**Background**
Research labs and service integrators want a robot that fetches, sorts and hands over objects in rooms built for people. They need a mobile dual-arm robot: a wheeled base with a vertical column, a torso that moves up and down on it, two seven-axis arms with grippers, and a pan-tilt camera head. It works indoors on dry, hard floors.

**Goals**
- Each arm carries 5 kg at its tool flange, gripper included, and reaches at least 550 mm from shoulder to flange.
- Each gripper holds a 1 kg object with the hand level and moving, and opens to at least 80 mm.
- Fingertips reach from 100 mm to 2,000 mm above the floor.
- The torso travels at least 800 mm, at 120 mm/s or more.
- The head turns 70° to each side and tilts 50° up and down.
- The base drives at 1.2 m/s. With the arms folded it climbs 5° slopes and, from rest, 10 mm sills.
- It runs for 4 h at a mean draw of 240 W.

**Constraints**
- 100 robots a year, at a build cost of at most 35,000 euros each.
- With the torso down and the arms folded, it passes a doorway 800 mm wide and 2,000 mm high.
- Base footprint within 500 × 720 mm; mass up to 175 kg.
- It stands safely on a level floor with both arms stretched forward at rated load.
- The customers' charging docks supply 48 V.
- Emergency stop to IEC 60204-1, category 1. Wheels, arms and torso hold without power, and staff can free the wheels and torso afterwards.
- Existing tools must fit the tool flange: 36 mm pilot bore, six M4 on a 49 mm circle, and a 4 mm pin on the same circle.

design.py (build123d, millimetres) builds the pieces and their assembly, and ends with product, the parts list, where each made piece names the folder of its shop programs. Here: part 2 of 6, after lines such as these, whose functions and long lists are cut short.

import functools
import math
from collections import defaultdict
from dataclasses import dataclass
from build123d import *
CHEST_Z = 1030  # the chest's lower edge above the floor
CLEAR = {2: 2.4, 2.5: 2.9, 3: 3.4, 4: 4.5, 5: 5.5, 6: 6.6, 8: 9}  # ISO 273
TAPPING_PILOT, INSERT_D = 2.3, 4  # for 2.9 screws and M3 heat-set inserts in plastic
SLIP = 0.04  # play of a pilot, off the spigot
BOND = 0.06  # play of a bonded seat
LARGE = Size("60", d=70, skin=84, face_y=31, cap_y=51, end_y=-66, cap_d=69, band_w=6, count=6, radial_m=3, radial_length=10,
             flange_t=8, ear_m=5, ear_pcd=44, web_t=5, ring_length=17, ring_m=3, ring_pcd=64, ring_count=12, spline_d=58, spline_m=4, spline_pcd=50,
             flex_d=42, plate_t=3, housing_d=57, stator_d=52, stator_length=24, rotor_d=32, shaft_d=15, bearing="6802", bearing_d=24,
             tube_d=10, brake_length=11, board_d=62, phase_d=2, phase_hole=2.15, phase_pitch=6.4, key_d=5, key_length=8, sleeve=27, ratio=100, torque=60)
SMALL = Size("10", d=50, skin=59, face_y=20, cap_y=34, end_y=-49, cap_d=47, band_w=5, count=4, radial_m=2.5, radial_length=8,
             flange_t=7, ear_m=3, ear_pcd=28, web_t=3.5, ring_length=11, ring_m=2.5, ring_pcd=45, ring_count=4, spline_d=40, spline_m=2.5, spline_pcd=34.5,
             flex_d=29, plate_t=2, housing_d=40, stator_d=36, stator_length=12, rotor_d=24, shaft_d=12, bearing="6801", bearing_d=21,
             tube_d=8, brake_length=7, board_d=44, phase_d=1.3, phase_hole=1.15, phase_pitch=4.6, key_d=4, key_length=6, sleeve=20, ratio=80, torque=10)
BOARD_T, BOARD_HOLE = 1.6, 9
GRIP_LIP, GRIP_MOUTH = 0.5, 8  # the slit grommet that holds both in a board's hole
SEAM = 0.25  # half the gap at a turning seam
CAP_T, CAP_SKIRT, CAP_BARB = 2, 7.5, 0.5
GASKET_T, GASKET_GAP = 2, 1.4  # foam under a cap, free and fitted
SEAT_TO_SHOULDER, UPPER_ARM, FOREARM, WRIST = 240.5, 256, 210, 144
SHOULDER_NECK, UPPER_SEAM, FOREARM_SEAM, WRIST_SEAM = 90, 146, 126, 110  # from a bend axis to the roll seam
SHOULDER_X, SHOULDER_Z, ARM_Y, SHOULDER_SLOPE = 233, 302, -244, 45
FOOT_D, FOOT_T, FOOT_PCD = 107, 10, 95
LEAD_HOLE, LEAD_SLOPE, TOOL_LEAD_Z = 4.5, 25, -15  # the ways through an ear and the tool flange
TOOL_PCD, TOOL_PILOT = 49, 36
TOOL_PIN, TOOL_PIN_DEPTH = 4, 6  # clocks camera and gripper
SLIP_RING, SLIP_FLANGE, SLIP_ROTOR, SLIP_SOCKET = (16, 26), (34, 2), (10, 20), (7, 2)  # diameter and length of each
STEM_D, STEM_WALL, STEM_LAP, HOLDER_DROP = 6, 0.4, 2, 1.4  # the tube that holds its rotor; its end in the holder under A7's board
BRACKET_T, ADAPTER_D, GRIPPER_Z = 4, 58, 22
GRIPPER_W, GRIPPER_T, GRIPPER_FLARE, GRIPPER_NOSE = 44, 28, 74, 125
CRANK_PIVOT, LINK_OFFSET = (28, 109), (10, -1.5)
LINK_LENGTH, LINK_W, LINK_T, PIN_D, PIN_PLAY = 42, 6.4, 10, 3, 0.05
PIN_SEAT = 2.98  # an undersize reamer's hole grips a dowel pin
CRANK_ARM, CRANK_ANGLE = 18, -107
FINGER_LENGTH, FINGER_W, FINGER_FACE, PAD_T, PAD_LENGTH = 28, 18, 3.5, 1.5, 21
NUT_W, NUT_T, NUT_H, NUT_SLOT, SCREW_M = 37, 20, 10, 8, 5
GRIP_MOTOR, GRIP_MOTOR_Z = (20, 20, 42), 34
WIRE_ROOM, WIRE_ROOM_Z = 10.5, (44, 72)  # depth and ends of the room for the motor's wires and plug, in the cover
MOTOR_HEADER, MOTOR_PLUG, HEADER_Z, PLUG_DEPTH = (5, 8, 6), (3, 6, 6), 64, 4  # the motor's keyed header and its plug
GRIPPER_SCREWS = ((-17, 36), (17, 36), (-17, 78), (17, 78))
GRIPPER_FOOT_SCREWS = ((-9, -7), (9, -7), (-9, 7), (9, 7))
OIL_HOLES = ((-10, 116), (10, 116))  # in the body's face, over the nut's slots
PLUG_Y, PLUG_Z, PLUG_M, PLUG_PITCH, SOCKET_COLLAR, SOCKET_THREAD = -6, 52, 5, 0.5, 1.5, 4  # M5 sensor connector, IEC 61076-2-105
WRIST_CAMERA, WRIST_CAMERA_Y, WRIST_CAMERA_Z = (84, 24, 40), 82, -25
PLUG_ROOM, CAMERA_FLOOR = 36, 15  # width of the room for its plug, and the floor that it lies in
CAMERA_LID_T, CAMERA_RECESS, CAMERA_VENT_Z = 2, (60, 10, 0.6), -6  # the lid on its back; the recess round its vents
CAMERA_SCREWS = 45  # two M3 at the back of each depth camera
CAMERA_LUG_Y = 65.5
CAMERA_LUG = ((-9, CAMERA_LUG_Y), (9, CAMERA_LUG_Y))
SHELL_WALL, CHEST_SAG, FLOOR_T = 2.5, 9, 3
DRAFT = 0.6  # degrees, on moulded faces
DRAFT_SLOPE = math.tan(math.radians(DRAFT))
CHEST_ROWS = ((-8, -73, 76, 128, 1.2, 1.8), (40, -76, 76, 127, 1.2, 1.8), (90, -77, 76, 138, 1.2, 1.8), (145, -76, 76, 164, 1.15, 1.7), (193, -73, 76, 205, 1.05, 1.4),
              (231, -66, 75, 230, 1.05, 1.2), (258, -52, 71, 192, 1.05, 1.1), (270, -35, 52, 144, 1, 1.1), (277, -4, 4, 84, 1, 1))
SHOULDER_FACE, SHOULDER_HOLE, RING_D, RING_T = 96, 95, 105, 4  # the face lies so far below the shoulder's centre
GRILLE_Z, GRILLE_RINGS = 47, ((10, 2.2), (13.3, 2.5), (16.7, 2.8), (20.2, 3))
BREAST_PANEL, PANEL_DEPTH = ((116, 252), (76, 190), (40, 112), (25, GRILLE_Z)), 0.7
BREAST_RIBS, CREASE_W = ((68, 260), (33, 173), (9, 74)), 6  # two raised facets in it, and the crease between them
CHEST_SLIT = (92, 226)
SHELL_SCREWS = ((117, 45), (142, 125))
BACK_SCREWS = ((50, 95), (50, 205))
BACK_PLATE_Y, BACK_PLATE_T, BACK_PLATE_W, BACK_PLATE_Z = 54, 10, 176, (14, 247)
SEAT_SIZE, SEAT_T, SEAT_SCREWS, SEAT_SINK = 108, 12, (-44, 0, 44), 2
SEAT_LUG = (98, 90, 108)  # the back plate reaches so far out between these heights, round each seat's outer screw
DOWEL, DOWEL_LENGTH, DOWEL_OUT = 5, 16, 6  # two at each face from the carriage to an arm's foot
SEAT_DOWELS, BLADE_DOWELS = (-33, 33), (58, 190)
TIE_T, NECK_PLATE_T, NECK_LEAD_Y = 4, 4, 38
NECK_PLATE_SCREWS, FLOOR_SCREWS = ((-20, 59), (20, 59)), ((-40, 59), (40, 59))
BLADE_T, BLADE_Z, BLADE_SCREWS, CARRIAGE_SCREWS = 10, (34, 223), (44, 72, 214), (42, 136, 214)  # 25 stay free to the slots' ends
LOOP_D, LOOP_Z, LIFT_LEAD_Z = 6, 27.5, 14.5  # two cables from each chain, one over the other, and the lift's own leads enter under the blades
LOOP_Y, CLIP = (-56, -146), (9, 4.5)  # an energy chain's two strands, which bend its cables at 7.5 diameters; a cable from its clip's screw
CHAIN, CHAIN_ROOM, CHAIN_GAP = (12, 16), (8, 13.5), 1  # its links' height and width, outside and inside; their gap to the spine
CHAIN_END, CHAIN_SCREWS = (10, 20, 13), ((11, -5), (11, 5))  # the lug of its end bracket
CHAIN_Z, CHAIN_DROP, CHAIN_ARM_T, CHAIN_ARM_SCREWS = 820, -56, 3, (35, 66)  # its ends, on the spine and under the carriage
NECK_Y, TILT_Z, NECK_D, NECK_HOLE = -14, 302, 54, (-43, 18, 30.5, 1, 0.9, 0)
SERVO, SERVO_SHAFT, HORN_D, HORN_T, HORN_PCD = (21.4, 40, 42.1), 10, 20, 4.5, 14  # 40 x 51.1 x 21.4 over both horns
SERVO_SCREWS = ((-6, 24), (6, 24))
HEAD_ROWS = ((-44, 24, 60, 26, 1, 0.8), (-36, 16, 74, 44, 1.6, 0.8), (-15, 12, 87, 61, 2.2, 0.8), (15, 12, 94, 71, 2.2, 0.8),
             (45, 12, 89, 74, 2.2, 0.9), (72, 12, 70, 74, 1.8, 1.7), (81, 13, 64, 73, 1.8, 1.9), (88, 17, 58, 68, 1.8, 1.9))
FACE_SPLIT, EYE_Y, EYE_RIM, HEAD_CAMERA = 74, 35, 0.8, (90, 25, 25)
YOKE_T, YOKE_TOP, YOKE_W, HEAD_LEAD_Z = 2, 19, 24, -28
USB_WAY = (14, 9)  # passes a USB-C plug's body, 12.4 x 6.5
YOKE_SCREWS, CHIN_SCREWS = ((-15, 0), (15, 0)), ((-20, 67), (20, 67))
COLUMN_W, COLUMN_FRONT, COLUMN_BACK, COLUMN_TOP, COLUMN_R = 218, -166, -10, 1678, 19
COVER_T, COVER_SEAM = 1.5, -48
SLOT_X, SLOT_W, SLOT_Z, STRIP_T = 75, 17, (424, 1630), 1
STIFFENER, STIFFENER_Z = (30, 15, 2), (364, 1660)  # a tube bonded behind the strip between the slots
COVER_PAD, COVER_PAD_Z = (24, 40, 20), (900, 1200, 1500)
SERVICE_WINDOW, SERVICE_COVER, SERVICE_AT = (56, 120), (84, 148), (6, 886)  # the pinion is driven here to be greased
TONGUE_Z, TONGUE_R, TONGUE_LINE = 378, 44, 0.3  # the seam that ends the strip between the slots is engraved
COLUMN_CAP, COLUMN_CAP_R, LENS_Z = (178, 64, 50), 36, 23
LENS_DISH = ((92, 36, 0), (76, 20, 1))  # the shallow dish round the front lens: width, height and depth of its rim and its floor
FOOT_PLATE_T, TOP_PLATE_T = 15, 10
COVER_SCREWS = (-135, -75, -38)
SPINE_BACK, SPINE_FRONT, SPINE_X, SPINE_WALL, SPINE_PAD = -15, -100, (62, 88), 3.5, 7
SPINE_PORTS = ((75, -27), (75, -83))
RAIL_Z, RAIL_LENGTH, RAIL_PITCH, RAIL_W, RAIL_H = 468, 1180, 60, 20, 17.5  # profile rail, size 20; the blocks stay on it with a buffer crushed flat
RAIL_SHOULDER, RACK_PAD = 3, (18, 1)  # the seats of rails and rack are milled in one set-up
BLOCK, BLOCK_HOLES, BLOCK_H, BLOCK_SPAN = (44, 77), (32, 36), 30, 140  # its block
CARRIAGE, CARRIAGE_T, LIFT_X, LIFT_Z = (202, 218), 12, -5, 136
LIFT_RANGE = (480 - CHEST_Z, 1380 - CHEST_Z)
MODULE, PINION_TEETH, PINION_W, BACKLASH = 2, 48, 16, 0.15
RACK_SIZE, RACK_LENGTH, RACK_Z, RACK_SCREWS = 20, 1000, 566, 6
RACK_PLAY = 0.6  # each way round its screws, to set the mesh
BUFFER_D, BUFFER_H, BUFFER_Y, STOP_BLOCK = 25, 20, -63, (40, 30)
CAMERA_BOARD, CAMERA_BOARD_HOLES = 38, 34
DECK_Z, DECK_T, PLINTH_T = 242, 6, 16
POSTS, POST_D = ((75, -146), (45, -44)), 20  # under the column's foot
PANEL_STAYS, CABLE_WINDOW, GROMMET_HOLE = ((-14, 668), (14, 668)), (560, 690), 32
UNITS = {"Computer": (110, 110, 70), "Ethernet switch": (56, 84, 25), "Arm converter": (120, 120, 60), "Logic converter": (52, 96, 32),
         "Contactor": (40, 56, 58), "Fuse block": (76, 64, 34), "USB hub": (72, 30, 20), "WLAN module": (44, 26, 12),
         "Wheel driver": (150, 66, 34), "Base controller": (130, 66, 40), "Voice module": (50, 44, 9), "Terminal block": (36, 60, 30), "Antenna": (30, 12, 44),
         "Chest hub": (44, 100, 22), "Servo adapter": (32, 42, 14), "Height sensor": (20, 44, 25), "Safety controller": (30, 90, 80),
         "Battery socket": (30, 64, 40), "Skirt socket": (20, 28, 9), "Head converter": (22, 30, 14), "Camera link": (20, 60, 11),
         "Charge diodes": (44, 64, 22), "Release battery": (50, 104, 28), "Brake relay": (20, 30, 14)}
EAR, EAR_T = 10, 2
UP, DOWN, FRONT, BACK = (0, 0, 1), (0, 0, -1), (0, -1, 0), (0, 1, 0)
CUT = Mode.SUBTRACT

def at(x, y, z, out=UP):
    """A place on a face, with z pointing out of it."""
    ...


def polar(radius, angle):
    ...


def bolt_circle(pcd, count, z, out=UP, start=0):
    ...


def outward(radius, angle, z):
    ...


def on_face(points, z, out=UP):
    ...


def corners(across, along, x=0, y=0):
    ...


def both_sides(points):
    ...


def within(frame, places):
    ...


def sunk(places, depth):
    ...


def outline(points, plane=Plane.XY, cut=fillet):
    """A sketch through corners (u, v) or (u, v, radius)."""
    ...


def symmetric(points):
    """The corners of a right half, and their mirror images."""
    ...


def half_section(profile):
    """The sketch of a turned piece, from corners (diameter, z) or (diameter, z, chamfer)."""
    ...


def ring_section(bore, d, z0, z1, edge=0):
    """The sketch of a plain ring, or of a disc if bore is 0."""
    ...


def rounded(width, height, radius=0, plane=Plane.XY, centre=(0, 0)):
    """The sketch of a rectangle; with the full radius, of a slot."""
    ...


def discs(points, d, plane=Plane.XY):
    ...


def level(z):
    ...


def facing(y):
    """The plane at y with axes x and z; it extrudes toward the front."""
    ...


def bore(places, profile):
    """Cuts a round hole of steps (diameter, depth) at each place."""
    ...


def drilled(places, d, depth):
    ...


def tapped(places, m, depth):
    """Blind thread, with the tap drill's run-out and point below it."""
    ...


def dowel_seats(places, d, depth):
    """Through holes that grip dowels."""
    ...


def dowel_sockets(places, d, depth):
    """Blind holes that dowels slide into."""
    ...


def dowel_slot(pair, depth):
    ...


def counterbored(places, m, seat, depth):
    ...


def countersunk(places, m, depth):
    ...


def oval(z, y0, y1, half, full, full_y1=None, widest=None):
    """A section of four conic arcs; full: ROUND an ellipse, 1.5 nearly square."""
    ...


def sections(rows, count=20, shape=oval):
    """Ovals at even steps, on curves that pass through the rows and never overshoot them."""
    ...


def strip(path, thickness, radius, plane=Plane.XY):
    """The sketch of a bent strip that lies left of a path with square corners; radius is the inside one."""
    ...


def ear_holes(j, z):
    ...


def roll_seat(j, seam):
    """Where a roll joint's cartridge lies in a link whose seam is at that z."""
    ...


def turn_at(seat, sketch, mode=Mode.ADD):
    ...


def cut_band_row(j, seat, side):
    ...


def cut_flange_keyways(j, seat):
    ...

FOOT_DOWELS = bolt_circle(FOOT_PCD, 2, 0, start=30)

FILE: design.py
def make_cap_gasket(j):
    with BuildPart() as gasket:
        revolve(ring_section(j.pocket_d + 0.2, j.cap_d - 2.2, 0, GASKET_T), Axis.Z)
    return gasket.part


def make_cap(j):
    """A crowned lid; four tapered, barbed fingers catch in the ear's groove, and its rim limits the gasket's squeeze."""
    skirt, root = j.pocket_d - 0.2, round(j.cap_d / 27, 1)
    with BuildPart() as cap:
        revolve(half_section([(skirt - 2 * root, 0), (skirt, 0), (skirt, 1.4 - CAP_SKIRT), (j.pocket_d + 2 * CAP_BARB, 1.4 - CAP_SKIRT),
                              (j.pocket_d + 2 * CAP_BARB, 1 - CAP_SKIRT), (skirt, -CAP_SKIRT), (skirt - 1.8, -CAP_SKIRT)]), Axis.Z)
        with BuildSketch():
            for angle in (45, -45):
                Rectangle(j.cap_d, j.cap_d // 6, rotation=angle)
        extrude(amount=-CAP_SKIRT, mode=Mode.INTERSECT)
        with BuildSketch(Plane.XZ):
            with BuildLine():
                Polyline((0, CAP_T + 0.5), (0, 0), (j.cap_d / 2 - 1, 0), (j.cap_d / 2 - 1, -GASKET_GAP), (j.cap_d / 2, -GASKET_GAP), (j.cap_d / 2, 1))
                TangentArc((0, CAP_T + 0.5), (j.cap_d / 2, 1), tangent=(1, 0))
            make_face()
        revolve(axis=Axis.Z)
    return cap.part


# ================================================================ hand
def tool_holes(z):
    """The four of the flange's six holes that lie clear of the gripper."""
    return [at(*polar(TOOL_PCD / 2, angle), z) for angle in (60, 120, 240, 300)]


def tool_pin(z, out=UP):
    return [at(0, -TOOL_PCD / 2, z, out)]


TOOL_LEADS = [outward(SMALL.skin / 2, angle, TOOL_LEAD_Z) for angle in (90, -30)]
CAMERA_LEAD = at(0, CAMERA_LUG_Y - 4.5, TOOL_LEAD_Z, FRONT)


def make_tool_flange():
    j, seam = SMALL, WRIST_SEAM - WRIST
    with BuildPart() as flange:
        revolve(half_section([(j.d, seam + SEAM, 0.5), (j.skin, seam + SEAM), (j.skin, 0, 0.5), (TOOL_PILOT, 0, 0.5), (TOOL_PILOT, seam + j.seam_z), (j.d, seam + j.seam_z)]), Axis.Z)
        cut_band_row(j, roll_seat(j, seam), -1)
        cut_flange_keyways(j, roll_seat(j, seam))
        tapped(bolt_circle(TOOL_PCD, 6, 0), 4, 9)
        dowel_sockets(tool_pin(0), TOOL_PIN, TOOL_PIN_DEPTH + 1)
        drilled(TOOL_LEADS, LEAD_HOLE, 13)
    return flange.part


def slip_ring_holes():
    return ear_holes(SMALL, -SLIP_FLANGE[1])[::2]


def slip_ring_sockets():
    """They face the leads' holes in the tool flange."""
    return sunk(TOOL_LEADS, (SMALL.skin - SLIP_RING[0]) / 2 - SLIP_SOCKET[1])


def make_slip_ring_case():
    """Stands on A7's output flange, in the tool flange's bore"""
    (d, length), (flange, t), (rotor, end) = SLIP_RING, SLIP_FLANGE, SLIP_ROTOR
    neck = STEM_D - 2 * STEM_WALL
    with BuildPart() as case:
        revolve(half_section([(STEM_D + 2, 0), (flange, 0), (flange, -t), (d, -t), (d, -length, 0.5), (0, -length), (0, -end - 0.1), (rotor + 0.1, -end - 0.1),
                              (rotor + 0.1, 0.1 - t), (neck, 0.1 - t), (neck, -0.5), (STEM_D + 2, -0.5)]), Axis.Z)
        for socket in within(roll_seat(SMALL, WRIST_SEAM - WRIST).inverse(), slip_ring_sockets()):
            extrude(discs([(0, 0)], SLIP_SOCKET[0], Plane(socket)), -SLIP_SOCKET[1] - 1)
        drilled(slip_ring_holes(), CLEAR[SMALL.ear_m], t)
    return case.part


def make_slip_ring_rotor():
    (d, end), t, spigot = SLIP_ROTOR, SLIP_FLANGE[1], STEM_D - 2 * STEM_WALL - BOND
    with BuildPart() as rotor:
        revolve(half_section([(0, -end), (d, -end), (d, -t), (spigot, -t), (spigot, STEM_D, 0.3), (0, STEM_D)]), Axis.Z)
    return rotor.part


STEM_LENGTH = SMALL.board_z - HOLDER_DROP + STEM_LAP


def make_lead_stem():
    with BuildPart() as stem:
        revolve(ring_section(STEM_D - 2 * STEM_WALL, STEM_D, 0, STEM_LENGTH), Axis.Z)
    return stem.part


def make_stem_holder():
    """Is bonded in the hole of A7's board and on the stem"""
    d, lip, top, socket, floor = BOARD_HOLE - 0.2, BOARD_HOLE + 2 * GRIP_LIP, BOARD_T + 0.8, STEM_D + 0.2, STEM_LAP - HOLDER_DROP
    with BuildPart() as holder:
        revolve(half_section([(socket, -HOLDER_DROP, 0.3), (d, -HOLDER_DROP, 0.3), (d, BOARD_T), (lip, BOARD_T), (lip, top), (GRIP_MOUTH, top), (socket, floor)]), Axis.Z)
    return holder.part


def make_camera_bracket():
    with BuildPart() as bracket:
        with BuildSketch():
            Circle(SMALL.skin / 2)
            RectangleRounded(30, CAMERA_LUG_Y + 4, 2, align=(Align.CENTER, Align.MIN))
            Circle(TOOL_PILOT / 2 + 0.2, mode=CUT)
        extrude(amount=BRACKET_T)
        drilled(tool_holes(BRACKET_T), CLEAR[4], BRACKET_T)
        dowel_seats(tool_pin(BRACKET_T), TOOL_PIN, BRACKET_T)
        drilled(on_face(CAMERA_LUG, BRACKET_T), CLEAR[3], BRACKET_T)
    return bracket.part


def camera_screws():
    return on_face(both_sides([(CAMERA_SCREWS / 2, WRIST_CAMERA_Y)]), WRIST_CAMERA_Z, DOWN)


def make_camera_housing():
    (width, height, depth), (length, band, sink) = WRIST_CAMERA, CAMERA_RECESS
    back, centre = level(WRIST_CAMERA_Z), (0, WRIST_CAMERA_Y)
    top, under, foot = WRIST_CAMERA_Y + height / 2, WRIST_CAMERA_Y - height / 2, CAMERA_LEAD.position.Y
    with BuildPart() as housing:
        extrude(outline(symmetric([(15, foot, 2), (15, under, 5.5), (width / 2, under, 9), (width / 2, top, 9)]), back.offset(CAMERA_LID_T)), depth - CAMERA_LID_T, UP)
        extrude(rounded(width, 20, centre=(0, under - 10)), depth, mode=CUT)
        extrude(rounded(width - 4, height - 4, 7, back.offset(CAMERA_FLOOR), centre), depth, mode=CUT)
        extrude(rounded(PLUG_ROOM, height - 4, 4.5, back, centre), CAMERA_FLOOR, mode=CUT)
        extrude(rounded(length, band, band / 2, facing(top), (0, CAMERA_VENT_Z)), sink, mode=CUT)
        drilled(camera_screws(), CLEAR[3], CAMERA_FLOOR)
        tapped(on_face(CAMERA_LUG, 0), 3, 8)
        drilled([CAMERA_LEAD], LEAD_HOLE, 12)
        drilled([at(6 * k, top, CAMERA_VENT_Z, BACK) for k in range(-4, 5)], 1.6, 2)  # vents
    return housing.part


def make_camera_lid():
    """Closes the room in which the camera is plugged in."""
    width, height, _ = WRIST_CAMERA
    with BuildPart() as lid:
        extrude(rounded(width, height, 9, level(WRIST_CAMERA_Z), (0, WRIST_CAMERA_Y)), CAMERA_LID_T)
        drilled(camera_screws(), CLEAR[3], CAMERA_LID_T)
    return lid.part


def make_depth_camera(width, height, depth, radius):
    """Looks along z; two imagers, projector and colour camera in its face."""
    with BuildPart() as camera:
        extrude(rounded(width, height, radius), depth)
        drilled([at(x, 0, depth) for x in (-30, -17, 5, 30)], 8, 0.6)
        drilled(on_face(both_sides([(CAMERA_SCREWS / 2, 0)]), 0, DOWN), 3, 7)
    return camera.part


def make_gripper_adapter():
    pilot = TOOL_PILOT - SLIP
    with BuildPart() as adapter:
        revolve(half_section([(30, -3), (pilot, -3, 0.5), (pilot, BRACKET_T), (ADAPTER_D, BRACKET_T), (ADAPTER_D, GRIPPER_Z, 0.3), (0, GRIPPER_Z), (0, GRIPPER_Z - 5), (30, GRIPPER_Z - 5)]), Axis.Z)
        counterbored(tool_holes(GRIPPER_Z), 4, 9, GRIPPER_Z - BRACKET_T)
        dowel_sockets(tool_pin(BRACKET_T, DOWN), TOOL_PIN, TOOL_PIN_DEPTH + 1)
        drilled(on_face(GRIPPER_FOOT_SCREWS, GRIPPER_Z), CLEAR[3], 5)
    return adapter.part


def gripper_pivots():
    return both_sides([CRANK_PIVOT, (CRANK_PIVOT[0] + LINK_OFFSET[0], CRANK_PIVOT[1] + LINK_OFFSET[1])])


def gripper_half():
    """Half of the body, parted at z = 0, with y along the tool."""
    half, t, (x, y) = GRIPPER_W / 2, GRIPPER_T / 2, CRANK_PIVOT
    motor_w, motor_t, motor_length = GRIP_MOTOR
    with BuildPart() as shell:
        extrude(outline(symmetric([(half, GRIPPER_Z), (half, GRIPPER_FLARE + 14, 34), (x + 15, y - 6, 5), (x + 15, y + 4, 4.5), (x + 1, y + 6, 3), (x - 6, y + 12, 6), (0, GRIPPER_NOSE + 2, 40)])), t, DOWN)
        extrude(rounded(motor_w + 0.1, motor_length + 0.1, 2.2, centre=(0, GRIP_MOTOR_Z + motor_length / 2)), -motor_t / 2, mode=CUT)
        extrude(rounded(8, 30, centre=(0, y - 24)), -4, mode=CUT)
        extrude(rounded(NUT_W + 2, NUT_H + 20.5, 2.2, centre=(0, y - 4.7)), -NUT_T / 2 - 0.05, mode=CUT)
        for side in (1, -1):
            extrude(rounded(40, 36, 3, centre=(side * 34, y + 1)), -LINK_T / 2 - 0.1, mode=CUT)
        drilled(on_face(gripper_pivots(), 0), PIN_SEAT, t)
        tapped([at(u, GRIPPER_Z, v, FRONT) for u, v in GRIPPER_FOOT_SCREWS[:2]], 3, 8)
    return shell.part


def make_gripper_body():
    with BuildPart() as body:
        add(gripper_half())
        tapped(on_face(GRIPPER_SCREWS, 0), 3, 8)
        drilled(on_face(OIL_HOLES, -GRIPPER_T / 2, DOWN), 2.2, GRIPPER_T / 2)
    return body.part


def make_gripper_cover():
    with BuildPart() as cover:
        add(gripper_half())
        counterbored(on_face(GRIPPER_SCREWS, -GRIPPER_T / 2, DOWN), 3, 4, GRIPPER_T / 2)
        wall, (start, end) = GRIPPER_W / 2 - SOCKET_THREAD, WIRE_ROOM_Z
        extrude(rounded(wall, end - start, 2.2, centre=(-wall / 2, (start + end) / 2)), -WIRE_ROOM, mode=CUT)
        drilled([at(-GRIPPER_W / 2, PLUG_Z, PLUG_Y, (-1, 0, 0))], PLUG_M, SOCKET_THREAD)
    return cover.part


def crank_tip(swing=0):
    """The drive pin, from the crank's pivot, when the links have swung out so far."""
    return polar(CRANK_ARM, 90 - CRANK_ANGLE - swing)


def make_finger_link():
    with BuildPart() as link:
        extrude(rounded(LINK_W, LINK_LENGTH + LINK_W, LINK_W / 2, centre=(0, LINK_LENGTH / 2)), LINK_T / 2, both=True)
        drilled(on_face([(0, 0), (0, LINK_LENGTH)], LINK_T / 2), PIN_D + PIN_PLAY, LINK_T)
    return link.part


def make_finger_crank():
    with BuildPart() as crank:
        with BuildSketch() as shape:
            for end in ((0, LINK_LENGTH), crank_tip()):
                SlotCenterPoint((end[0] / 2, end[1] / 2), end, LINK_W)
            fillet(shape.vertices().sort_by_distance((-LINK_W / 2, LINK_W / 2, 0))[0], 3.2)
        extrude(amount=LINK_T / 2, both=True)
        drilled(on_face([(0, 0), (0, LINK_LENGTH)], LINK_T / 2), PIN_D + PIN_PLAY, LINK_T)
        drilled(on_face([crank_tip()], LINK_T / 2), PIN_SEAT, LINK_T)
    return crank.part


def make_finger():
    x, y = LINK_OFFSET
    with BuildPart() as finger:
        extrude(outline([(-FINGER_FACE, -4, 3), (x + 4, y - 4.5, 4), (x + 4, 6, 4), (5, 10, 6), (4, FINGER_LENGTH, 2), (-FINGER_FACE, FINGER_LENGTH)]), FINGER_W / 2, both=True)
        extrude(rounded(40, 20, centre=(5, -6)), LINK_T / 2 + 0.1, both=True, mode=CUT)
        drilled(on_face([(0, 0), LINK_OFFSET], FINGER_W / 2), PIN_SEAT, FINGER_W)
    return finger.part


def make_finger_pad():
    with BuildPart() as pad:
        extrude(rounded(FINGER_W, PAD_LENGTH, 2), PAD_T)
    return pad.part


def make_gripper_nut():
    """Its two cheeks have slots for the cranks' pins"""
    with BuildPart() as nut:
        extrude(rounded(NUT_W, NUT_T, 1), NUT_H / 2, both=True)
        for side in (1, -1):
            extrude(rounded(30, LINK_T + 0.6, 2.2, centre=(side * 20.5, 0)), NUT_H, both=True, mode=CUT)
            extrude(rounded(30, PIN_D + PIN_PLAY, 0, Plane.XZ, (side * (NUT_SLOT + 15), 0)), NUT_T, both=True, mode=CUT)
        drilled([at(0, 0, NUT_H / 2)], SCREW_M, NUT_H)
    return nut.part


HEADER_AT = Pos((GRIP_MOTOR[0] + MOTOR_HEADER[0]) / 2, PLUG_Y, HEADER_Z)


def plug_section(plane=Plane.XY):
    """One corner is cut off, as its key."""
    x, y = MOTOR_PLUG[0] / 2, MOTOR_PLUG[1] / 2
    return outline([(-x, -y), (x, -y), (x, y, 1), (-x, y)], plane, chamfer)


def make_gripper_motor():
    width, thick, length = GRIP_MOTOR
    mouth = Plane(Pos(0, 0, -GRIP_MOTOR_Z - length) * HEADER_AT)
    with BuildPart() as motor:
        extrude(rounded(width, length, 2.5, Plane.XZ, (0, -length / 2)), thick / 2, both=True)
        drilled([at(0, 0, 0)], SCREW_M + 0.1, 10)
        extrude(rounded(*MOTOR_HEADER[:2], plane=mouth), MOTOR_HEADER[2])
        extrude(plug_section(mouth), PLUG_DEPTH, UP, mode=CUT)
    return motor.part


def make_motor_plug():
    with BuildPart() as plug:
        extrude(plug_section(level(PLUG_DEPTH)), MOTOR_PLUG[2], DOWN)
    return plug.part


def make_gripper_socket():
    """Is screwed into the open cover while its wires are still free; the plug's nut goes on its outer thread."""
    with BuildPart() as socket:
        revolve(ring_section(0, PLUG_M, -SOCKET_THREAD, SOCKET_COLLAR + SOCKET_THREAD, 0.3), Axis.Z)
        extrude(hexagon(7), SOCKET_COLLAR)
    return socket.part


def make_plug():
    """Angled sensor plug."""
    with BuildPart() as plug:
        revolve(half_section([(0, SOCKET_COLLAR), (8, SOCKET_COLLAR), (8, 7), (6.5, 7), (6.5, 25, 1), (0, 25)]), Axis.Z)
        extrude(discs([(0, 19)], 5, Plane.XZ), -11)
        drilled([at(0, 0, SOCKET_COLLAR, DOWN)], PLUG_M, SOCKET_THREAD + 1)
    return plug.part


# ================================================================ chest
def shoulder(side):
    """The shoulder's centre in the chest, with z along the first axis."""
    return Pos(side * SHOULDER_X, 0, SHOULDER_Z) * Rot(0, side * SHOULDER_SLOPE, 0)


def seat_frame(side):
    return shoulder(side) * Pos(0, 0, -SEAT_TO_SHOULDER)


def seat_edge_holes(out, spots=SEAT_SCREWS):
    return [at(x, out[1] * SEAT_SIZE / 2, -SEAT_T / 2, out) for x in spots]


def on_front(points, y, out=FRONT):
    return [at(x, y, z, out) for x, z in points]


def seat_dowels():
    return [seat_frame(side) * at(x, SEAT_SIZE / 2, -SEAT_T / 2, FRONT) for side in (1, -1) for x in SEAT_DOWELS]


def blade_dowels(y, z=0, out=FRONT):
    return on_front(both_sides([(SLOT_X, z + height) for height in BLADE_DOWELS]), y, out)


def chest_dowels(y, out=FRONT):
    """The left blade alone locates the chest."""
    return blade_dowels(y, out=out)[::2]


def below_chest(lift=0):
    """All that lies below the chest's curved lower edge, raised by lift."""
    reach = 1.2 * CHEST_ROWS[0][3]
    with BuildPart() as below:
        for y in (-100, 0, 100):
            z = lift + abs(y) * DRAFT_SLOPE
            edge = [(-reach, z + 1.44 * CHEST_SAG), (0, z), (reach, z + 1.44 * CHEST_SAG)]
            with BuildSketch(facing(y)):
                with BuildLine():
                    ThreePointArc(*edge)
                    Polyline(edge[2], (reach, -30), (-reach, -30), edge[0])
                make_face()
        loft(ruled=True)
    return below.part


@functools.cache
def chest_form(wall=0):
    """Widest at y = 0, where the two shells part."""
    top = CHEST_ROWS[-1][0]
    rows = [(z - wall * (z > top - 25) - wall * (z < 0), y0 + wall, y1 - wall, half - 1.3 * wall, *full, 0) for z, y0, y1, half, *full in CHEST_ROWS]
    ovals = sections(rows, 28)
    with BuildPart() as form:
        loft(ovals[:-3])
        loft(ovals[-4:])
        for side in (1, -1):
            face = shoulder(side) * Pos(0, 0, -SHOULDER_FACE - wall)
            extrude(face * outline([(0, 0), *symmetric([(100, -100 * DRAFT_SLOPE), (100, 100)])], Plane.YZ), 150, both=True, mode=CUT)
        add(below_chest(-wall), mode=CUT)
    return form.part


@functools.cache
def chest_room():
    """Set back a little, to leave wall behind the sunk breast panel."""
    with BuildPart() as room:
        add(Pos(0, 0.3, 0) * chest_form(SHELL_WALL))
        for side in (1, -1):
            turn_at(shoulder(side) * Pos(0, 0, -SHOULDER_FACE) * Rot(0, 0, 90), ring_section(0, SHOULDER_HOLE, -SHELL_WALL - 1.5, 1))
        extrude(oval(TILT_Z, *NECK_HOLE), 52, DOWN)
    return room.part


def chest_notch(grow=0):
    with BuildSketch(facing(-55)) as sketch:
        Ellipse(19 + grow, 8 + grow)
    return sketch.sketch

def chest_front_forms():
    """The shell's outer form, and the room in it."""
    with BuildPart() as panel:
        with BuildSketch(facing(-30)):
            with BuildLine():
                for side in (1, -1):
                    Spline(*[(side * x, z) for x, z in BREAST_PANEL])
                (top_x, top_z), (x, z) = BREAST_PANEL[0], BREAST_PANEL[-1]
                ThreePointArc((x, z), (0, z - x), (-x, z))
                ThreePointArc((top_x, top_z), (0, top_z + 6), (-top_x, top_z))
            make_face()
            (_, high), *_, (_, low) = BREAST_RIBS
            for side in (1, -1):
                with BuildLine():
                    flank = Spline(*[(side * x, z) for x, z in BREAST_RIBS])
                    Polyline(flank @ 1, (side * CREASE_W / 8, low), (side * CREASE_W / 2, high), flank @ 0)
                make_face(mode=CUT)
        extrude(amount=60)
        add(Pos(0, PANEL_DEPTH, 0) * chest_form(), mode=CUT)
    with BuildPart() as skin:
        add(chest_form())
        split(bisect_by=Plane.XZ, keep=Keep.TOP)
        add(panel.part, mode=CUT)
        with BuildSketch(facing(-50)):
            with Locations((0, GRILLE_Z)):
                for k, (radius, d) in enumerate(GRILLE_RINGS):
                    with PolarLocations(radius, 12, start_angle=9 * k):
                        Circle(d / 2)
            for side in (1, -1):
                with Locations((side * CHEST_SLIT[0], CHEST_SLIT[1])):
                    SlotOverall(18, 1.6, rotation=side * 56)
        extrude(amount=40, mode=CUT)
        extrude(chest_notch(), 30, mode=CUT)
    with BuildPart() as bosses:  # cored down to the wall
        for x, z in both_sides(SHELL_SCREWS):
            extrude(discs([(x, z)], 7, facing(1)), 80, taper=-DRAFT)
            extrude(rounded(30, 1.6, plane=facing(1), centre=(x + math.copysign(15, x), z)), 80, taper=-DRAFT)
        extrude(discs(both_sides(SHELL_SCREWS), INSERT_D, facing(1)), 5, mode=CUT)
        extrude(discs(both_sides(SHELL_SCREWS), INSERT_D - 0.2, facing(1)), 80, taper=DRAFT, mode=CUT)
    with BuildPart() as room:
        add(chest_room())
        add(bosses.part, mode=CUT)
    return skin.part, room.part


def chest_back_forms():
    (low, high), seat = (LIFT_LEAD_Z - 3, BLADE_Z[1] + 1), BACK_PLATE_Y + BACK_PLATE_T
    niche = lambda x, z, width, y: rounded(40 + width, width, width / 2, facing(y).reverse(), (x + math.copysign(20, x), -z))
    with BuildPart() as skin:
        add(chest_form())
        split(bisect_by=Plane.XZ, keep=Keep.BOTTOM)
        for x, z in both_sides(SHELL_SCREWS):
            extrude(niche(x, z, 7, 3), 80, taper=-DRAFT, mode=CUT)
        bore(on_front(both_sides(BACK_SCREWS), seat + 3, BACK), [(9.6, -20), (9, 0), (CLEAR[4], 0), (CLEAR[4], 3)])
        drilled(on_front(both_sides(SHELL_SCREWS), 3, BACK), CLEAR[3], 3)
    with BuildPart() as room:
        add(chest_room())
        for x, z in both_sides(SHELL_SCREWS):
            extrude(niche(x, z, 11, -1), 80, taper=-DRAFT, mode=CUT)
        bore(on_front(both_sides(BACK_SCREWS), seat), [(14, 0), (14.6, 20)])
        for side in (1, -1):
            extrude(rounded(BLADE_T + 2, high - low, 1, facing(seat + 14), (side * SLOT_X, (low + high) / 2)), 24, taper=-DRAFT)
    return skin.part, room.part


def moulding(skin, room):
    with BuildPart() as shell:
        add(skin)
        add(room, mode=CUT)
    return shell.part


def make_chest_front():
    return moulding(*chest_front_forms())


def make_chest_back():
    return moulding(*chest_back_forms())


def make_chest_floor():
    with BuildPart() as floor:
        add(below_chest(-0.3))
        extrude(chest_notch(-0.4), 30)
        add(below_chest(-0.3 - FLOOR_T), mode=CUT)
        extrude(oval(*CHEST_ROWS[0], 0), 30, mode=Mode.INTERSECT)
        extrude(discs(FLOOR_SCREWS, 14), BACK_PLATE_Z[0])
        bore(on_face(FLOOR_SCREWS, BACK_PLATE_Z[0] - 4, DOWN), [(9, -20), (9, 0), (CLEAR[4], 0), (CLEAR[4], 4)])
    return floor.part


def make_shoulder_ring():
    """Its groove is caught between the two chest shells."""
    bore_d, groove, lip = LARGE.skin + 1.2, SHOULDER_HOLE - 3.5, -SHELL_WALL - 0.7
    with BuildPart() as ring:
        revolve(half_section([(bore_d, RING_T), (RING_D, RING_T, 1), (RING_D, 0), (groove, 0), (groove, lip), (SHOULDER_HOLE + 1.4, lip), (SHOULDER_HOLE, lip - 1.5), (bore_d, lip - 1.5)]), Axis.Z)
    return ring.part


def ear_places(unit):
    """The two screws of a bought box, on top of its ears."""
    reach = (UNITS[unit][1] + EAR) / 2
    return on_face([(0, reach), (0, -reach)], EAR_T)


def unit_holes(units):
    return [place * screw * Pos(0, 0, -EAR_T) for unit, place in units for screw in ear_places(unit)]


def upright(x, y, z, out):
    """A place on a wall, with its own y upward."""
    return Location(Plane((x, y, z), x_dir=Vector(UP).cross(Vector(out)), z_dir=out))


BACK_PLATE_UNITS = tuple((unit, upright(0, BACK_PLATE_Y, z, FRONT) * Rot(0, 0, 90)) for unit, z in (("Chest hub", 56), ("Terminal block", 110), ("Head converter", 142), ("Servo adapter", 192)))
CHEST_CLIPS = [Location(Plane((s * (SLOT_X + CLIP[0]), BACK_PLATE_Y + BACK_PLATE_T / 2, LOOP_Z + CLIP[1]), x_dir=(-s, 0, 0), z_dir=DOWN)) for s in (1, -1)]
TIE_UNITS = (("Voice module", upright(0, -SEAT_SIZE / 2 - TIE_T, GRILLE_Z + 2, FRONT)), ("Camera link", upright(0, -SEAT_SIZE / 2 - TIE_T, 93, FRONT) * Rot(0, 0, 90)))


def make_back_plate():
    (low, high), half, rear = BACK_PLATE_Z, BACK_PLATE_W / 2, BACK_PLATE_Y + BACK_PLATE_T
    reach, below, above = SEAT_LUG
    with BuildPart() as plate:
        extrude(outline(symmetric([(55, low, 4), (62, LOOP_Z + CLIP[1], 6), (half, LOOP_Z + CLIP[1], 1), (half, below - reach + half, 6), (reach, below, 6), (reach, above, 6),
                                   (half, above + reach - half, 6), (half, high - 9, 8), (34, high - 9, 6), (28, high)]), facing(rear)), BACK_PLATE_T, FRONT)
        dowel_seats(seat_dowels() + chest_dowels(BACK_PLATE_Y), DOWEL, BACK_PLATE_T)
        for side in (1, -1):
            counterbored(sunk(within(seat_frame(side), seat_edge_holes(BACK)), -BACK_PLATE_T), 6, SEAT_SINK, BACK_PLATE_T)
        drilled(on_front(both_sides([(SLOT_X, z) for z in BLADE_SCREWS]), BACK_PLATE_Y), CLEAR[5], BACK_PLATE_T)
        drilled(on_front(both_sides(BACK_SCREWS), BACK_PLATE_Y), 4, BACK_PLATE_T)
        drilled(unit_holes(BACK_PLATE_UNITS), 4, BACK_PLATE_T)
        tapped(on_face(NECK_PLATE_SCREWS, high) + on_face(FLOOR_SCREWS, low, DOWN), 4, 9)
        tapped(CHEST_CLIPS, 3, 5)
    return plate.part


def make_arm_seat():
    with BuildPart() as seat:
        extrude(rounded(SEAT_SIZE, SEAT_SIZE, 2), -SEAT_T)
        drilled([at(0, 0, 0)], 68, SEAT_T)
        counterbored(bolt_circle(FOOT_PCD, 6, -SEAT_T, DOWN), 5, 5.5, SEAT_T)
        dowel_seats(FOOT_DOWELS, DOWEL, SEAT_T)
        dowel_sockets(seat_edge_holes(BACK, SEAT_DOWELS[:1]), DOWEL, DOWEL_OUT + 1)
        dowel_slot(seat_edge_holes(BACK, SEAT_DOWELS), DOWEL_OUT + 1)
        tapped(seat_edge_holes(BACK), 6, 14)
        tapped(seat_edge_holes(FRONT, SEAT_SCREWS[::2]), 5, 10)
    return seat.part


def tie_holes():
    return [p for side in (1, -1) for p in sunk(within(seat_frame(side), seat_edge_holes(FRONT, SEAT_SCREWS[::2])), -TIE_T)]


def make_chest_tie():
    with BuildPart() as tie:
        extrude(outline(symmetric([(16, 14, 4), (16, 78, 8), (94, 86, 5), (99, 101, 5), (29, 170, 5)]), facing(-SEAT_SIZE / 2)), TIE_T, FRONT)
        extrude(outline(symmetric([(60, 104, 5), (16, 148, 5)]), facing(-SEAT_SIZE / 2)), TIE_T, FRONT, mode=CUT)
        drilled(tie_holes(), CLEAR[5], TIE_T)
        drilled(unit_holes(TIE_UNITS), 4, TIE_T)
    return tie.part


PAN_SCREWS = [(x, NECK_Y + y) for x, y in SERVO_SCREWS]
NECK_Z = BACK_PLATE_Z[1] + HORN_T


def make_neck_plate():
    front, rear = NECK_Y - 18, BACK_PLATE_Y + BACK_PLATE_T + 2
    with BuildPart() as plate:
        extrude(rounded(56, rear - front, 6, centre=(0, (front + rear) / 2)), NECK_PLATE_T)
        drilled([at(0, NECK_Y, NECK_PLATE_T)], HORN_D + 2, NECK_PLATE_T)
        drilled([at(0, NECK_LEAD_Y, NECK_PLATE_T)], 16, NECK_PLATE_T)
        drilled(on_face(NECK_PLATE_SCREWS, NECK_PLATE_T), CLEAR[4], NECK_PLATE_T)
        countersunk(on_face(PAN_SCREWS, NECK_PLATE_T), 2.5, NECK_PLATE_T)
    return plate.part


# ================================================================ head
def servo_case_holes():
    return on_face(SERVO_SCREWS, SERVO[2] / 2) + on_face(SERVO_SCREWS, -SERVO[2] / 2, DOWN)


def horn_holes(count=4):
    reach = SERVO[2] / 2 + HORN_T
    return bolt_circle(HORN_PCD, count, reach) + bolt_circle(HORN_PCD, count, -reach, DOWN)


def make_servo_case():
    thick, length, width = SERVO
    with BuildPart() as case:
        extrude(rounded(thick, length, 2, centre=(0, length / 2 - SERVO_SHAFT)), width / 2, both=True)
        drilled([at(0, 0, width / 2)], 6.1, width)
        drilled(servo_case_holes(), 2.5, 7)
    return case.part


def make_servo_horn():
    inner, outer = SERVO[2] / 2 + 0.1, SERVO[2] / 2 + HORN_T
    with BuildPart() as horn:
        revolve(half_section([(0, -outer), (HORN_D, -outer), (HORN_D, -inner), (6, -inner), (6, inner), (HORN_D, inner), (HORN_D, outer), (0, outer)]), Axis.Z)
        drilled(horn_holes(), 2.5, outer - inner)
    return horn.part


TILT_SERVO = Location(Plane((0, 0, TILT_Z - NECK_Z), x_dir=FRONT, z_dir=(1, 0, 0)))
NECK_WALL = 3


def make_neck():
    """A cup for the tilt servo, on the pan servo's horn."""
    thick, length, width = SERVO
    floor = TILT_Z - NECK_Z + SERVO_SHAFT - length
    with BuildPart() as neck:
        revolve(ring_section(0, NECK_D, 0, floor, 1), Axis.Z)
        extrude(rounded(width + 2 * NECK_WALL, thick + 5, 3, level(floor - 1)), 16)
        extrude(rounded(width + 0.2, thick + 0.4, plane=level(floor)), 20, mode=CUT)
        counterbored(bolt_circle(HORN_PCD, 4, floor), 2.5, floor - 4, floor)
        drilled(sunk(within(TILT_SERVO, servo_case_holes()), -NECK_WALL), CLEAR[2.5], NECK_WALL)
        extrude(rounded(12, 20, 4, centre=(0, NECK_D / 2 - 2)), floor, mode=CUT)
    return neck.part


def yoke_holes():
    return sunk(within(Rot(0, 90, 0), horn_holes(2)), -YOKE_T)


def make_head_yoke():
    half = SERVO[2] / 2 + HORN_T + YOKE_T
    with BuildPart() as yoke:
        extrude(strip([(half, -8), (half, YOKE_TOP), (-half, YOKE_TOP), (-half, -8)], YOKE_T, YOKE_T), YOKE_W / 2, both=True)
        drilled(yoke_holes(), CLEAR[2.5], YOKE_T)
        drilled(on_front(YOKE_SCREWS, YOKE_TOP, BACK), CLEAR[3], YOKE_T)
    return yoke.part


@functools.cache
def head_form(wall=0):
    last = len(HEAD_ROWS) - 1
    rows = [(z + wall * ((k < 2) - (k > last - 2)), y0 + wall, y1 - 1.2 * wall, half - wall, *full) for k, (z, y0, y1, half, *full) in enumerate(HEAD_ROWS)]
    with BuildPart() as form:
        loft(sections(rows, 24))
    return form.part


CHIN_SEAT, CHIN_T = HEAD_ROWS[3][1] + 1.5, 2


def make_head_dome():
    half = SERVO[2] / 2 + HORN_T + YOKE_T + 1
    with BuildPart() as room:
        add(head_form(SHELL_WALL))
        extrude(rounded(2 * half + 6, 42, 4, facing(YOKE_TOP + 3)), 20, mode=CUT)
        extrude(discs(YOKE_SCREWS, 8, facing(YOKE_TOP + 10)), 10, mode=CUT)
        extrude(rounded(56, 24, plane=facing(CHIN_SEAT + CHIN_T), centre=(0, FACE_SPLIT - 2)), 10, mode=CUT)
    with BuildPart() as dome:
        add(head_form())
        add(room.part, mode=CUT)
        split(bisect_by=level(FACE_SPLIT), keep=Keep.BOTTOM)
        extrude(rounded(2 * half, 36, 2, facing(YOKE_TOP)), 20, mode=CUT)
        drilled(on_front(YOKE_SCREWS, YOKE_TOP), TAPPING_PILOT, 10)
        bore(on_front(CHIN_SCREWS, CHIN_SEAT), [(7, -5), (7, 0), (CLEAR[3], 0), (CLEAR[3], CHIN_T)])
        extrude(rounded(*USB_WAY, 3, facing(5), (0, HEAD_LEAD_Z)), -20, mode=CUT)
    return dome.part


EYE_BACK = HEAD_ROWS[-1][0] - HEAD_CAMERA[2]


def make_head_face():
    """The camera slides into its sleeve from the front."""
    width, height, depth = HEAD_CAMERA
    centre = (0, EYE_Y)
    with BuildPart() as face:
        add(head_form())
        add(head_form(SHELL_WALL), mode=CUT)
        split(bisect_by=level(FACE_SPLIT), keep=Keep.TOP)
        extrude(rounded(width + 5, height + 5, height / 2 + 2.5, level(EYE_BACK - 3), centre), depth + 3 + EYE_RIM)
        extrude(rounded(52, 20, plane=facing(CHIN_SEAT + CHIN_T), centre=(0, EYE_BACK + 7)), -6)
        extrude(rounded(width + 0.6, height + 0.6, (height + 0.6) / 2, level(EYE_BACK), centre), depth + EYE_RIM, mode=CUT)
        drilled(on_face(both_sides([(CAMERA_SCREWS / 2, EYE_Y)]), EYE_BACK), CLEAR[3], 3)
        drilled([at(0, EYE_Y, EYE_BACK)], USB_WAY[0], 3)
        drilled(on_front(CHIN_SCREWS, CHIN_SEAT + CHIN_T), TAPPING_PILOT, 8)
    return face.part


# ================================================================ column; its pieces stand on z = 0
DECK_TOP = DECK_Z + DECK_T
SPINE_Z = DECK_TOP + FOOT_PLATE_T
SPINE_LENGTH = COLUMN_TOP - TOP_PLATE_T - SPINE_Z
SPINE_FLOOR = SPINE_BACK - SPINE_PAD
CARRIAGE_Y = SPINE_FRONT - BLOCK_H
PITCH_R = MODULE * PINION_TEETH / 2
RACK_X = LIFT_X + PITCH_R  # the pitch line
RACK_HOLE = RACK_SIZE / 2 + 0.5
RACK_HOLES = [50 + k * (RACK_LENGTH - 100) / (RACK_SCREWS - 1) for k in range(RACK_SCREWS)]
RAIL_HOLES = list(range(20, RAIL_LENGTH, RAIL_PITCH))
RACK_PAD_X, RACK_SEAT = RACK_X - MODULE + RACK_PAD[0] / 2, SPINE_FLOOR - RACK_PAD[1]
LIFT_FACE_Y = RACK_SEAT - (RACK_SIZE + PINION_W) / 2
STOP_Z = [CHEST_Z + LIFT_Z + end + way * (LARGE.skin / 2 + BUFFER_H + STOP_BLOCK[1] / 2) for end, way in zip(LIFT_RANGE, (-1, 1))]
STOP_SCREWS = (-12, 12)
CAP_Y = COLUMN_FRONT + COLUMN_CAP[1] / 2 + 1
CAP_SCREWS, MAST_SCREWS = both_sides([(50, CAP_Y)]), both_sides([(8, CAP_Y)])
SERVICE_SCREWS = corners(SERVICE_COVER[0] - 28, SERVICE_COVER[1] - 14, *SERVICE_AT)
FOOT_UNITS = (("Height sensor", Pos(0, CARRIAGE_Y - CARRIAGE_T / 2, SPINE_Z) * Rot(0, 0, 90)),)  # looks up at the carriage's edge
MAST_T, LENS_H, CAP_LEAD = 12, 22, (34, CAP_Y + 12)
MAST_WEB, MAST_BOSS, MAST_NOTCH = 6, 6, (-8, 20)  # the boards stand on bosses; their sockets and leads lie in the notch
CAMERA_PARTS, CAMERA_SOCKET = (28, 28, 2), (6, 11, 4.5)  # on a board's back


def column_section(inset=0, plane=Plane.XY):
    return rounded(COLUMN_W - 2 * inset, COLUMN_BACK - COLUMN_FRONT - 2 * inset, COLUMN_R - inset, plane, (0, (COLUMN_FRONT + COLUMN_BACK) / 2))


def spine_section(stock=0):
    """Two boxes for the rails, joined by a back wall; four screw ports for M8; stock is left on the seats for milling"""
    inner, outer = SPINE_X
    (x, rear), (_, front) = SPINE_PORTS
    edge, crest, seat = SLOT_X - RAIL_W / 2 + stock, SPINE_FRONT - RAIL_SHOULDER, SPINE_FRONT - stock
    with BuildSketch() as section:
        add(outline(symmetric([(inner, SPINE_FLOOR, 0.5), (inner, crest, 1), (edge, crest), (edge, seat), (outer, seat), (outer, SPINE_BACK, 5)])))
        with Locations((RACK_PAD_X, SPINE_FLOOR)):
            Rectangle(RACK_PAD[0], 2 * (RACK_PAD[1] + stock))
        with Locations(*both_sides([(x, (rear + front) / 2)])):
            RectangleRounded(outer - inner - 2 * SPINE_WALL, rear - front - 15, 3, mode=CUT)
        with Locations(*both_sides(SPINE_PORTS)):
            Circle(6.8 / 2, mode=CUT)
    return section.sketch


def chain_end_at(side, strand, z):
    """Its lug points to the other strand."""
    return Location(Plane((side * SPINE_X[1], LOOP_Y[strand], z), x_dir=(FRONT, BACK)[strand], z_dir=(side, 0, 0)))


def fixed_chain_ends(z):
    return [chain_end_at(side, 0, z) for side in (1, -1)]


def chain_holes(ends, z=0):
    return [end * hole for end in ends for hole in on_face(CHAIN_SCREWS, z)]


def make_spine():
    with BuildPart() as spine:
        extrude(spine_section(), SPINE_LENGTH, UP)
        drilled(on_face(both_sides(SPINE_PORTS), SPINE_LENGTH) + on_face(both_sides(SPINE_PORTS), 0, DOWN), 8, 22)
        tapped(on_front(both_sides([(SLOT_X, RAIL_Z - SPINE_Z + z) for z in RAIL_HOLES]), SPINE_FRONT), 5, 8.5)
        drilled(on_front([(RACK_X + RACK_HOLE, RACK_Z - SPINE_Z + z) for z in RACK_HOLES], SPINE_BACK, BACK), 5 + 2 * RACK_PLAY, SPINE_BACK - RACK_SEAT)
        extrude(rounded(*SERVICE_WINDOW, 12, facing(SPINE_BACK), (SERVICE_AT[0], SERVICE_AT[1] - SPINE_Z)), SPINE_PAD, mode=CUT)
        drilled(on_front([(x, z - SPINE_Z) for x, z in SERVICE_SCREWS], SPINE_BACK, BACK), 4, SPINE_PAD)
        drilled(chain_holes(fixed_chain_ends(CHAIN_Z - SPINE_Z)), 3, SPINE_WALL)
        drilled(on_front([(x, z - SPINE_Z) for x, z in PANEL_STAYS], SPINE_BACK, BACK), 4, SPINE_PAD)
        countersunk(on_front([(LIFT_X + x, z - SPINE_Z) for x in STOP_SCREWS for z in STOP_Z], SPINE_BACK, BACK), 5, SPINE_PAD)
    return spine.part


def cover_holes(spots, inset=0):
    return [at(s * (COLUMN_W / 2 - inset), y, FOOT_PLATE_T / 2, (s, 0, 0)) for s in (1, -1) for y in spots]


def make_column_foot():
    with BuildPart() as foot:
        extrude(column_section(COVER_T), FOOT_PLATE_T)
        extrude(rounded(100, 56, 12, centre=(0, -92)), FOOT_PLATE_T, mode=CUT)
        counterbored(on_face(both_sides(SPINE_PORTS), 0, DOWN), 8, 8.5, FOOT_PLATE_T)
        drilled(on_face(both_sides(POSTS), FOOT_PLATE_T), CLEAR[8], FOOT_PLATE_T)
        tapped(cover_holes(COVER_SCREWS, COVER_T), 4, 8)
        tapped(sunk(unit_holes(FOOT_UNITS), DECK_TOP), 4, 7.5)
    return foot.part


def make_top_plate():
    """The covers' upper edges stand in its groove"""
    brim = level(TOP_PLATE_T / 2)
    with BuildPart() as plate:
        extrude(column_section(6), TOP_PLATE_T)
        extrude(column_section(-1.5, brim), TOP_PLATE_T / 2)
        with BuildSketch(brim):
            add(column_section(-0.35))
            add(column_section(COVER_T + 0.35), mode=CUT)
        extrude(amount=3, mode=CUT)
        bore(on_face(both_sides(SPINE_PORTS), TOP_PLATE_T), [(16, 0), (16, 5), (CLEAR[8], 5), (CLEAR[8], TOP_PLATE_T)])
        counterbored(on_face(CAP_SCREWS + MAST_SCREWS, 0, DOWN), 3, TOP_PLATE_T - 3, TOP_PLATE_T)
        drilled([at(*CAP_LEAD, TOP_PLATE_T)], 12, TOP_PLATE_T)
    return plate.part


def column_cover(edge, wall):
    half = math.copysign(COLUMN_W / 2, wall - edge)
    with BuildPart() as cover:
        extrude(strip([(half, edge), (half, wall), (-half, wall), (-half, edge)], COVER_T, COLUMN_R - COVER_T), COLUMN_TOP - 3 - DECK_TOP, UP)
    return cover.part


def tongue_seam():
    half, top, bottom = SLOT_X - SLOT_W / 2 + 2, SLOT_Z[0] + 1 - DECK_TOP, TONGUE_Z - DECK_TOP
    with BuildLine(mode=Mode.PRIVATE) as seam:
        FilletPolyline((-half, top), (-half, bottom), (half, bottom), (half, top), radius=TONGUE_R)
    return seam.line


def make_column_front():
    low, high = SLOT_Z
    with BuildPart() as cover:
        add(column_cover(COVER_SEAM - 0.2, COLUMN_FRONT))
        for side in (1, -1):
            extrude(rounded(SLOT_W, high - low, 1, facing(COLUMN_FRONT), (side * SLOT_X, (low + high) / 2 - DECK_TOP)), -COVER_T, mode=CUT)
        with BuildSketch(facing(COLUMN_FRONT)):
            trace(tongue_seam(), TONGUE_LINE)
        extrude(amount=TONGUE_LINE, dir=BACK, mode=CUT)
        drilled(cover_holes(COVER_SCREWS[:2]), CLEAR[4], COVER_T)
    return cover.part


def make_column_back():
    with BuildPart() as cover:
        add(column_cover(COVER_SEAM + 0.2, COLUMN_BACK))
        drilled(cover_holes(COVER_SCREWS[2:]), CLEAR[4], COVER_T)
        drilled(on_front([(x, z - DECK_TOP) for x, z in PANEL_STAYS], COLUMN_BACK, BACK), 13, COVER_T)
        extrude(rounded(SERVICE_COVER[0] + 1, SERVICE_COVER[1] + 1, 6.5, facing(COLUMN_BACK), (SERVICE_AT[0], SERVICE_AT[1] - DECK_TOP)), COVER_T, mode=CUT)
        for side in (1, -1):  # the cables enter round the corners, under the hood
            extrude(rounded(40, 30, plane=level(CABLE_WINDOW[0] - DECK_TOP), centre=(side * (COLUMN_W / 2 - 3), COLUMN_BACK - 8)), CABLE_WINDOW[1] - CABLE_WINDOW[0], mode=CUT)
    return cover.part


def make_service_cover():
    """Lies on the spine, flush with the column's back"""
    with BuildPart() as cover:
        extrude(rounded(*SERVICE_COVER, 6, facing(COLUMN_BACK), SERVICE_AT), COLUMN_BACK - SPINE_BACK)
        countersunk(on_front(SERVICE_SCREWS, COLUMN_BACK, BACK), 4, COLUMN_BACK - SPINE_BACK)
    return cover.part


def make_stiffener():
    width, depth, wall = STIFFENER
    with BuildPart() as tube:
        with BuildSketch():
            Rectangle(width, depth)
            Rectangle(width - 2 * wall, depth - 2 * wall, mode=CUT)
        extrude(amount=STIFFENER_Z[1] - STIFFENER_Z[0])
    return tube.part


def make_cover_pad():
    """Is squeezed between the spine and both covers' edges"""
    with BuildPart() as pad:
        extrude(rounded(*COVER_PAD[:2]), COVER_PAD[2])
    return pad.part


CHAIN_MIDDLE = CHAIN_GAP + CHAIN[1] / 2  # from the spine's side


def make_chain_end():
    """The energy chain hooks on it, and both cables are tied in its passage"""
    width, length, height = CHAIN_END
    with BuildPart() as end:
        extrude(rounded(*CHAIN, 1, Plane.XZ, (0, CHAIN_MIDDLE)), length / 2, both=True)
        extrude(rounded(width + 1, length, centre=((CHAIN[0] + width - 1) / 2, 0)), height)
        extrude(rounded(*CHAIN_ROOM, 1, Plane.XZ, (0, CHAIN_MIDDLE)), length, both=True, mode=CUT)
        drilled(on_face(CHAIN_SCREWS, height), CLEAR[3], height)
    return end.part


def chain_arm_holes(x, z=0):
    return [at(x, CARRIAGE_Y - CARRIAGE_T / 2, z + height, (math.copysign(1, x), 0, 0)) for height in CHAIN_ARM_SCREWS]


def make_chain_arm():
    """Hangs from the carriage's edge, and carries the chain's moving end"""
    front, toe, heel = CARRIAGE_Y - CARRIAGE_T, LOOP_Y[1] + CHAIN[0] / 2 + 0.5, CARRIAGE_Y + 8
    low, high = CHAIN_DROP - CHAIN_END[1] / 2, CHAIN_ARM_SCREWS[1] + 7
    with BuildPart() as arm:
        extrude(outline([(toe, low, 3), (heel, low, 3), (heel, high, 3), (front, high, 3), (front, CHAIN_ARM_SCREWS[0] - 7, 3), (toe, 0, 3)], Plane.YZ), CHAIN_ARM_T / 2, both=True)
        drilled(chain_arm_holes(CHAIN_ARM_T / 2), CLEAR[4], CHAIN_ARM_T)
        drilled([at(CHAIN_ARM_T / 2, LOOP_Y[1] + y, CHAIN_DROP + z, (1, 0, 0)) for y, z in CHAIN_SCREWS], 3, CHAIN_ARM_T)
    return arm.part


def make_slot_strip():
    length = SLOT_Z[1] - SLOT_Z[0]
    with BuildPart() as lips:
        extrude(rounded(SLOT_W + 12, length + 16, 2), STRIP_T)
        extrude(rounded(BLADE_T + 1, length - 4, 1), STRIP_T, mode=CUT)
    return lips.part


def make_column_cap():
    width, depth, height = COLUMN_CAP
    with BuildPart() as room:
        extrude(outline(symmetric([(width / 2 - SHELL_WALL, 0), (width / 2 - SHELL_WALL, height - SHELL_WALL, COLUMN_CAP_R - SHELL_WALL)]), Plane.XZ), depth / 2 - SHELL_WALL, both=True)
        fillet([e for e in room.edges() if abs(e.center().Y) > 1 and e.center().Z > 1], 2.5)
        extrude(discs([(x, 0) for x, _ in CAP_SCREWS], 8), height, mode=CUT)
    with BuildPart() as cap:
        extrude(outline(symmetric([(width / 2, 0), (width / 2, height, COLUMN_CAP_R)]), Plane.XZ), depth / 2, both=True)
        fillet([e for e in cap.edges() if abs(e.center().Y) > 1 and e.center().Z > 1], 5)
        add(room.part, mode=CUT)
        loft([rounded(w, h, h / 2, facing(sink - depth / 2), (0, LENS_Z)) for w, h, sink in LENS_DISH], ruled=True, mode=CUT)
        drilled([at(0, -depth / 2, LENS_Z, FRONT)], 15, depth)
        drilled([at(x, 0, 0, DOWN) for x, _ in CAP_SCREWS], TAPPING_PILOT, 9)
    return cap.part


def camera_board_holes(z):
    return on_face(corners(CAMERA_BOARD_HOLES, CAMERA_BOARD_HOLES)[::3], z)


MAST_FACES = [upright(0, way[1] * MAST_T / 2, LENS_Z, way) * Rot(0, 0, turn) for way, turn in ((FRONT, 0), (BACK, 180))]  # both sockets face the notch's mouth


def make_camera_mast():
    root, height = MAST_NOTCH
    holes = [face * hole for face in MAST_FACES for hole in camera_board_holes(0)]
    with BuildPart() as mast:
        extrude(outline(symmetric([(22, 0), (22, LENS_Z + 22, 3)]), Plane.XZ), MAST_WEB / 2, both=True)
        extrude(rounded(2 * CAMERA_BOARD, height, 5, Plane.XZ, (root + CAMERA_BOARD, LENS_Z)), MAST_WEB / 2, both=True, mode=CUT)
        for hole in holes:
            extrude(discs([(0, 0)], MAST_BOSS, Plane(hole)), -MAST_T / 2)
        drilled(holes, 2.5, MAST_T)
        tapped([at(x, 0, 0, DOWN) for x, _ in MAST_SCREWS], 3, 8)
    return mast.part


def make_board_camera():
    with BuildPart() as camera:
        extrude(rounded(CAMERA_BOARD, CAMERA_BOARD, 1), BOARD_T)
        extrude(rounded(17, 17), 7)
        for width, height, depth in (CAMERA_PARTS, CAMERA_SOCKET):
            extrude(rounded(width, height), -depth)
        revolve(half_section([(0, 0), (12, 0), (12, LENS_H - 5), (16, LENS_H - 5), (16, LENS_H), (10, LENS_H), (8, LENS_H - 1), (0, LENS_H - 1)]), Axis.Z)
        drilled(camera_board_holes(BOARD_T), 2.7, BOARD_T)
    return camera.part


def rail_section(play=0):
    half, top = RAIL_W / 2 + play, -RAIL_H - play
    return outline(symmetric([(half, 0), (half, -6), (half - 2.5, -8.5), (half - 2.5, -11), (half, -13.5), (half, top + 1.5), (half - 1.5, top)]))


def make_rail():
    with BuildPart() as rail:
        extrude(rail_section(), RAIL_LENGTH, UP)
        counterbored(on_front([(0, z) for z in RAIL_HOLES], -RAIL_H), 5, 8.5, RAIL_H)
    return rail.part


def block_holes():
    return on_front(corners(*BLOCK_HOLES), -BLOCK_H)


def make_rail_block():
    with BuildPart() as block:
        extrude(rounded(BLOCK[0], BLOCK_H - 4.6, 1, centre=(0, -(BLOCK_H + 4.6) / 2)), BLOCK[1] / 2, both=True)
        extrude(rail_section(0.03), BLOCK[1], both=True, mode=CUT)
        drilled(block_holes(), 5, 7)
    return block.part


BLOCKS = corners(2 * SLOT_X, BLOCK_SPAN)
LIFT_SEAT = Location(Plane((LIFT_X, LIFT_FACE_Y, 0), x_dir=UP, z_dir=FRONT))  # from the carriage's middle
SLEEVE_END = LIFT_FACE_Y - CARRIAGE_Y
CARRIAGE_UNITS = (("Brake relay", upright(54, CARRIAGE_Y - CARRIAGE_T, 0, FRONT)),)
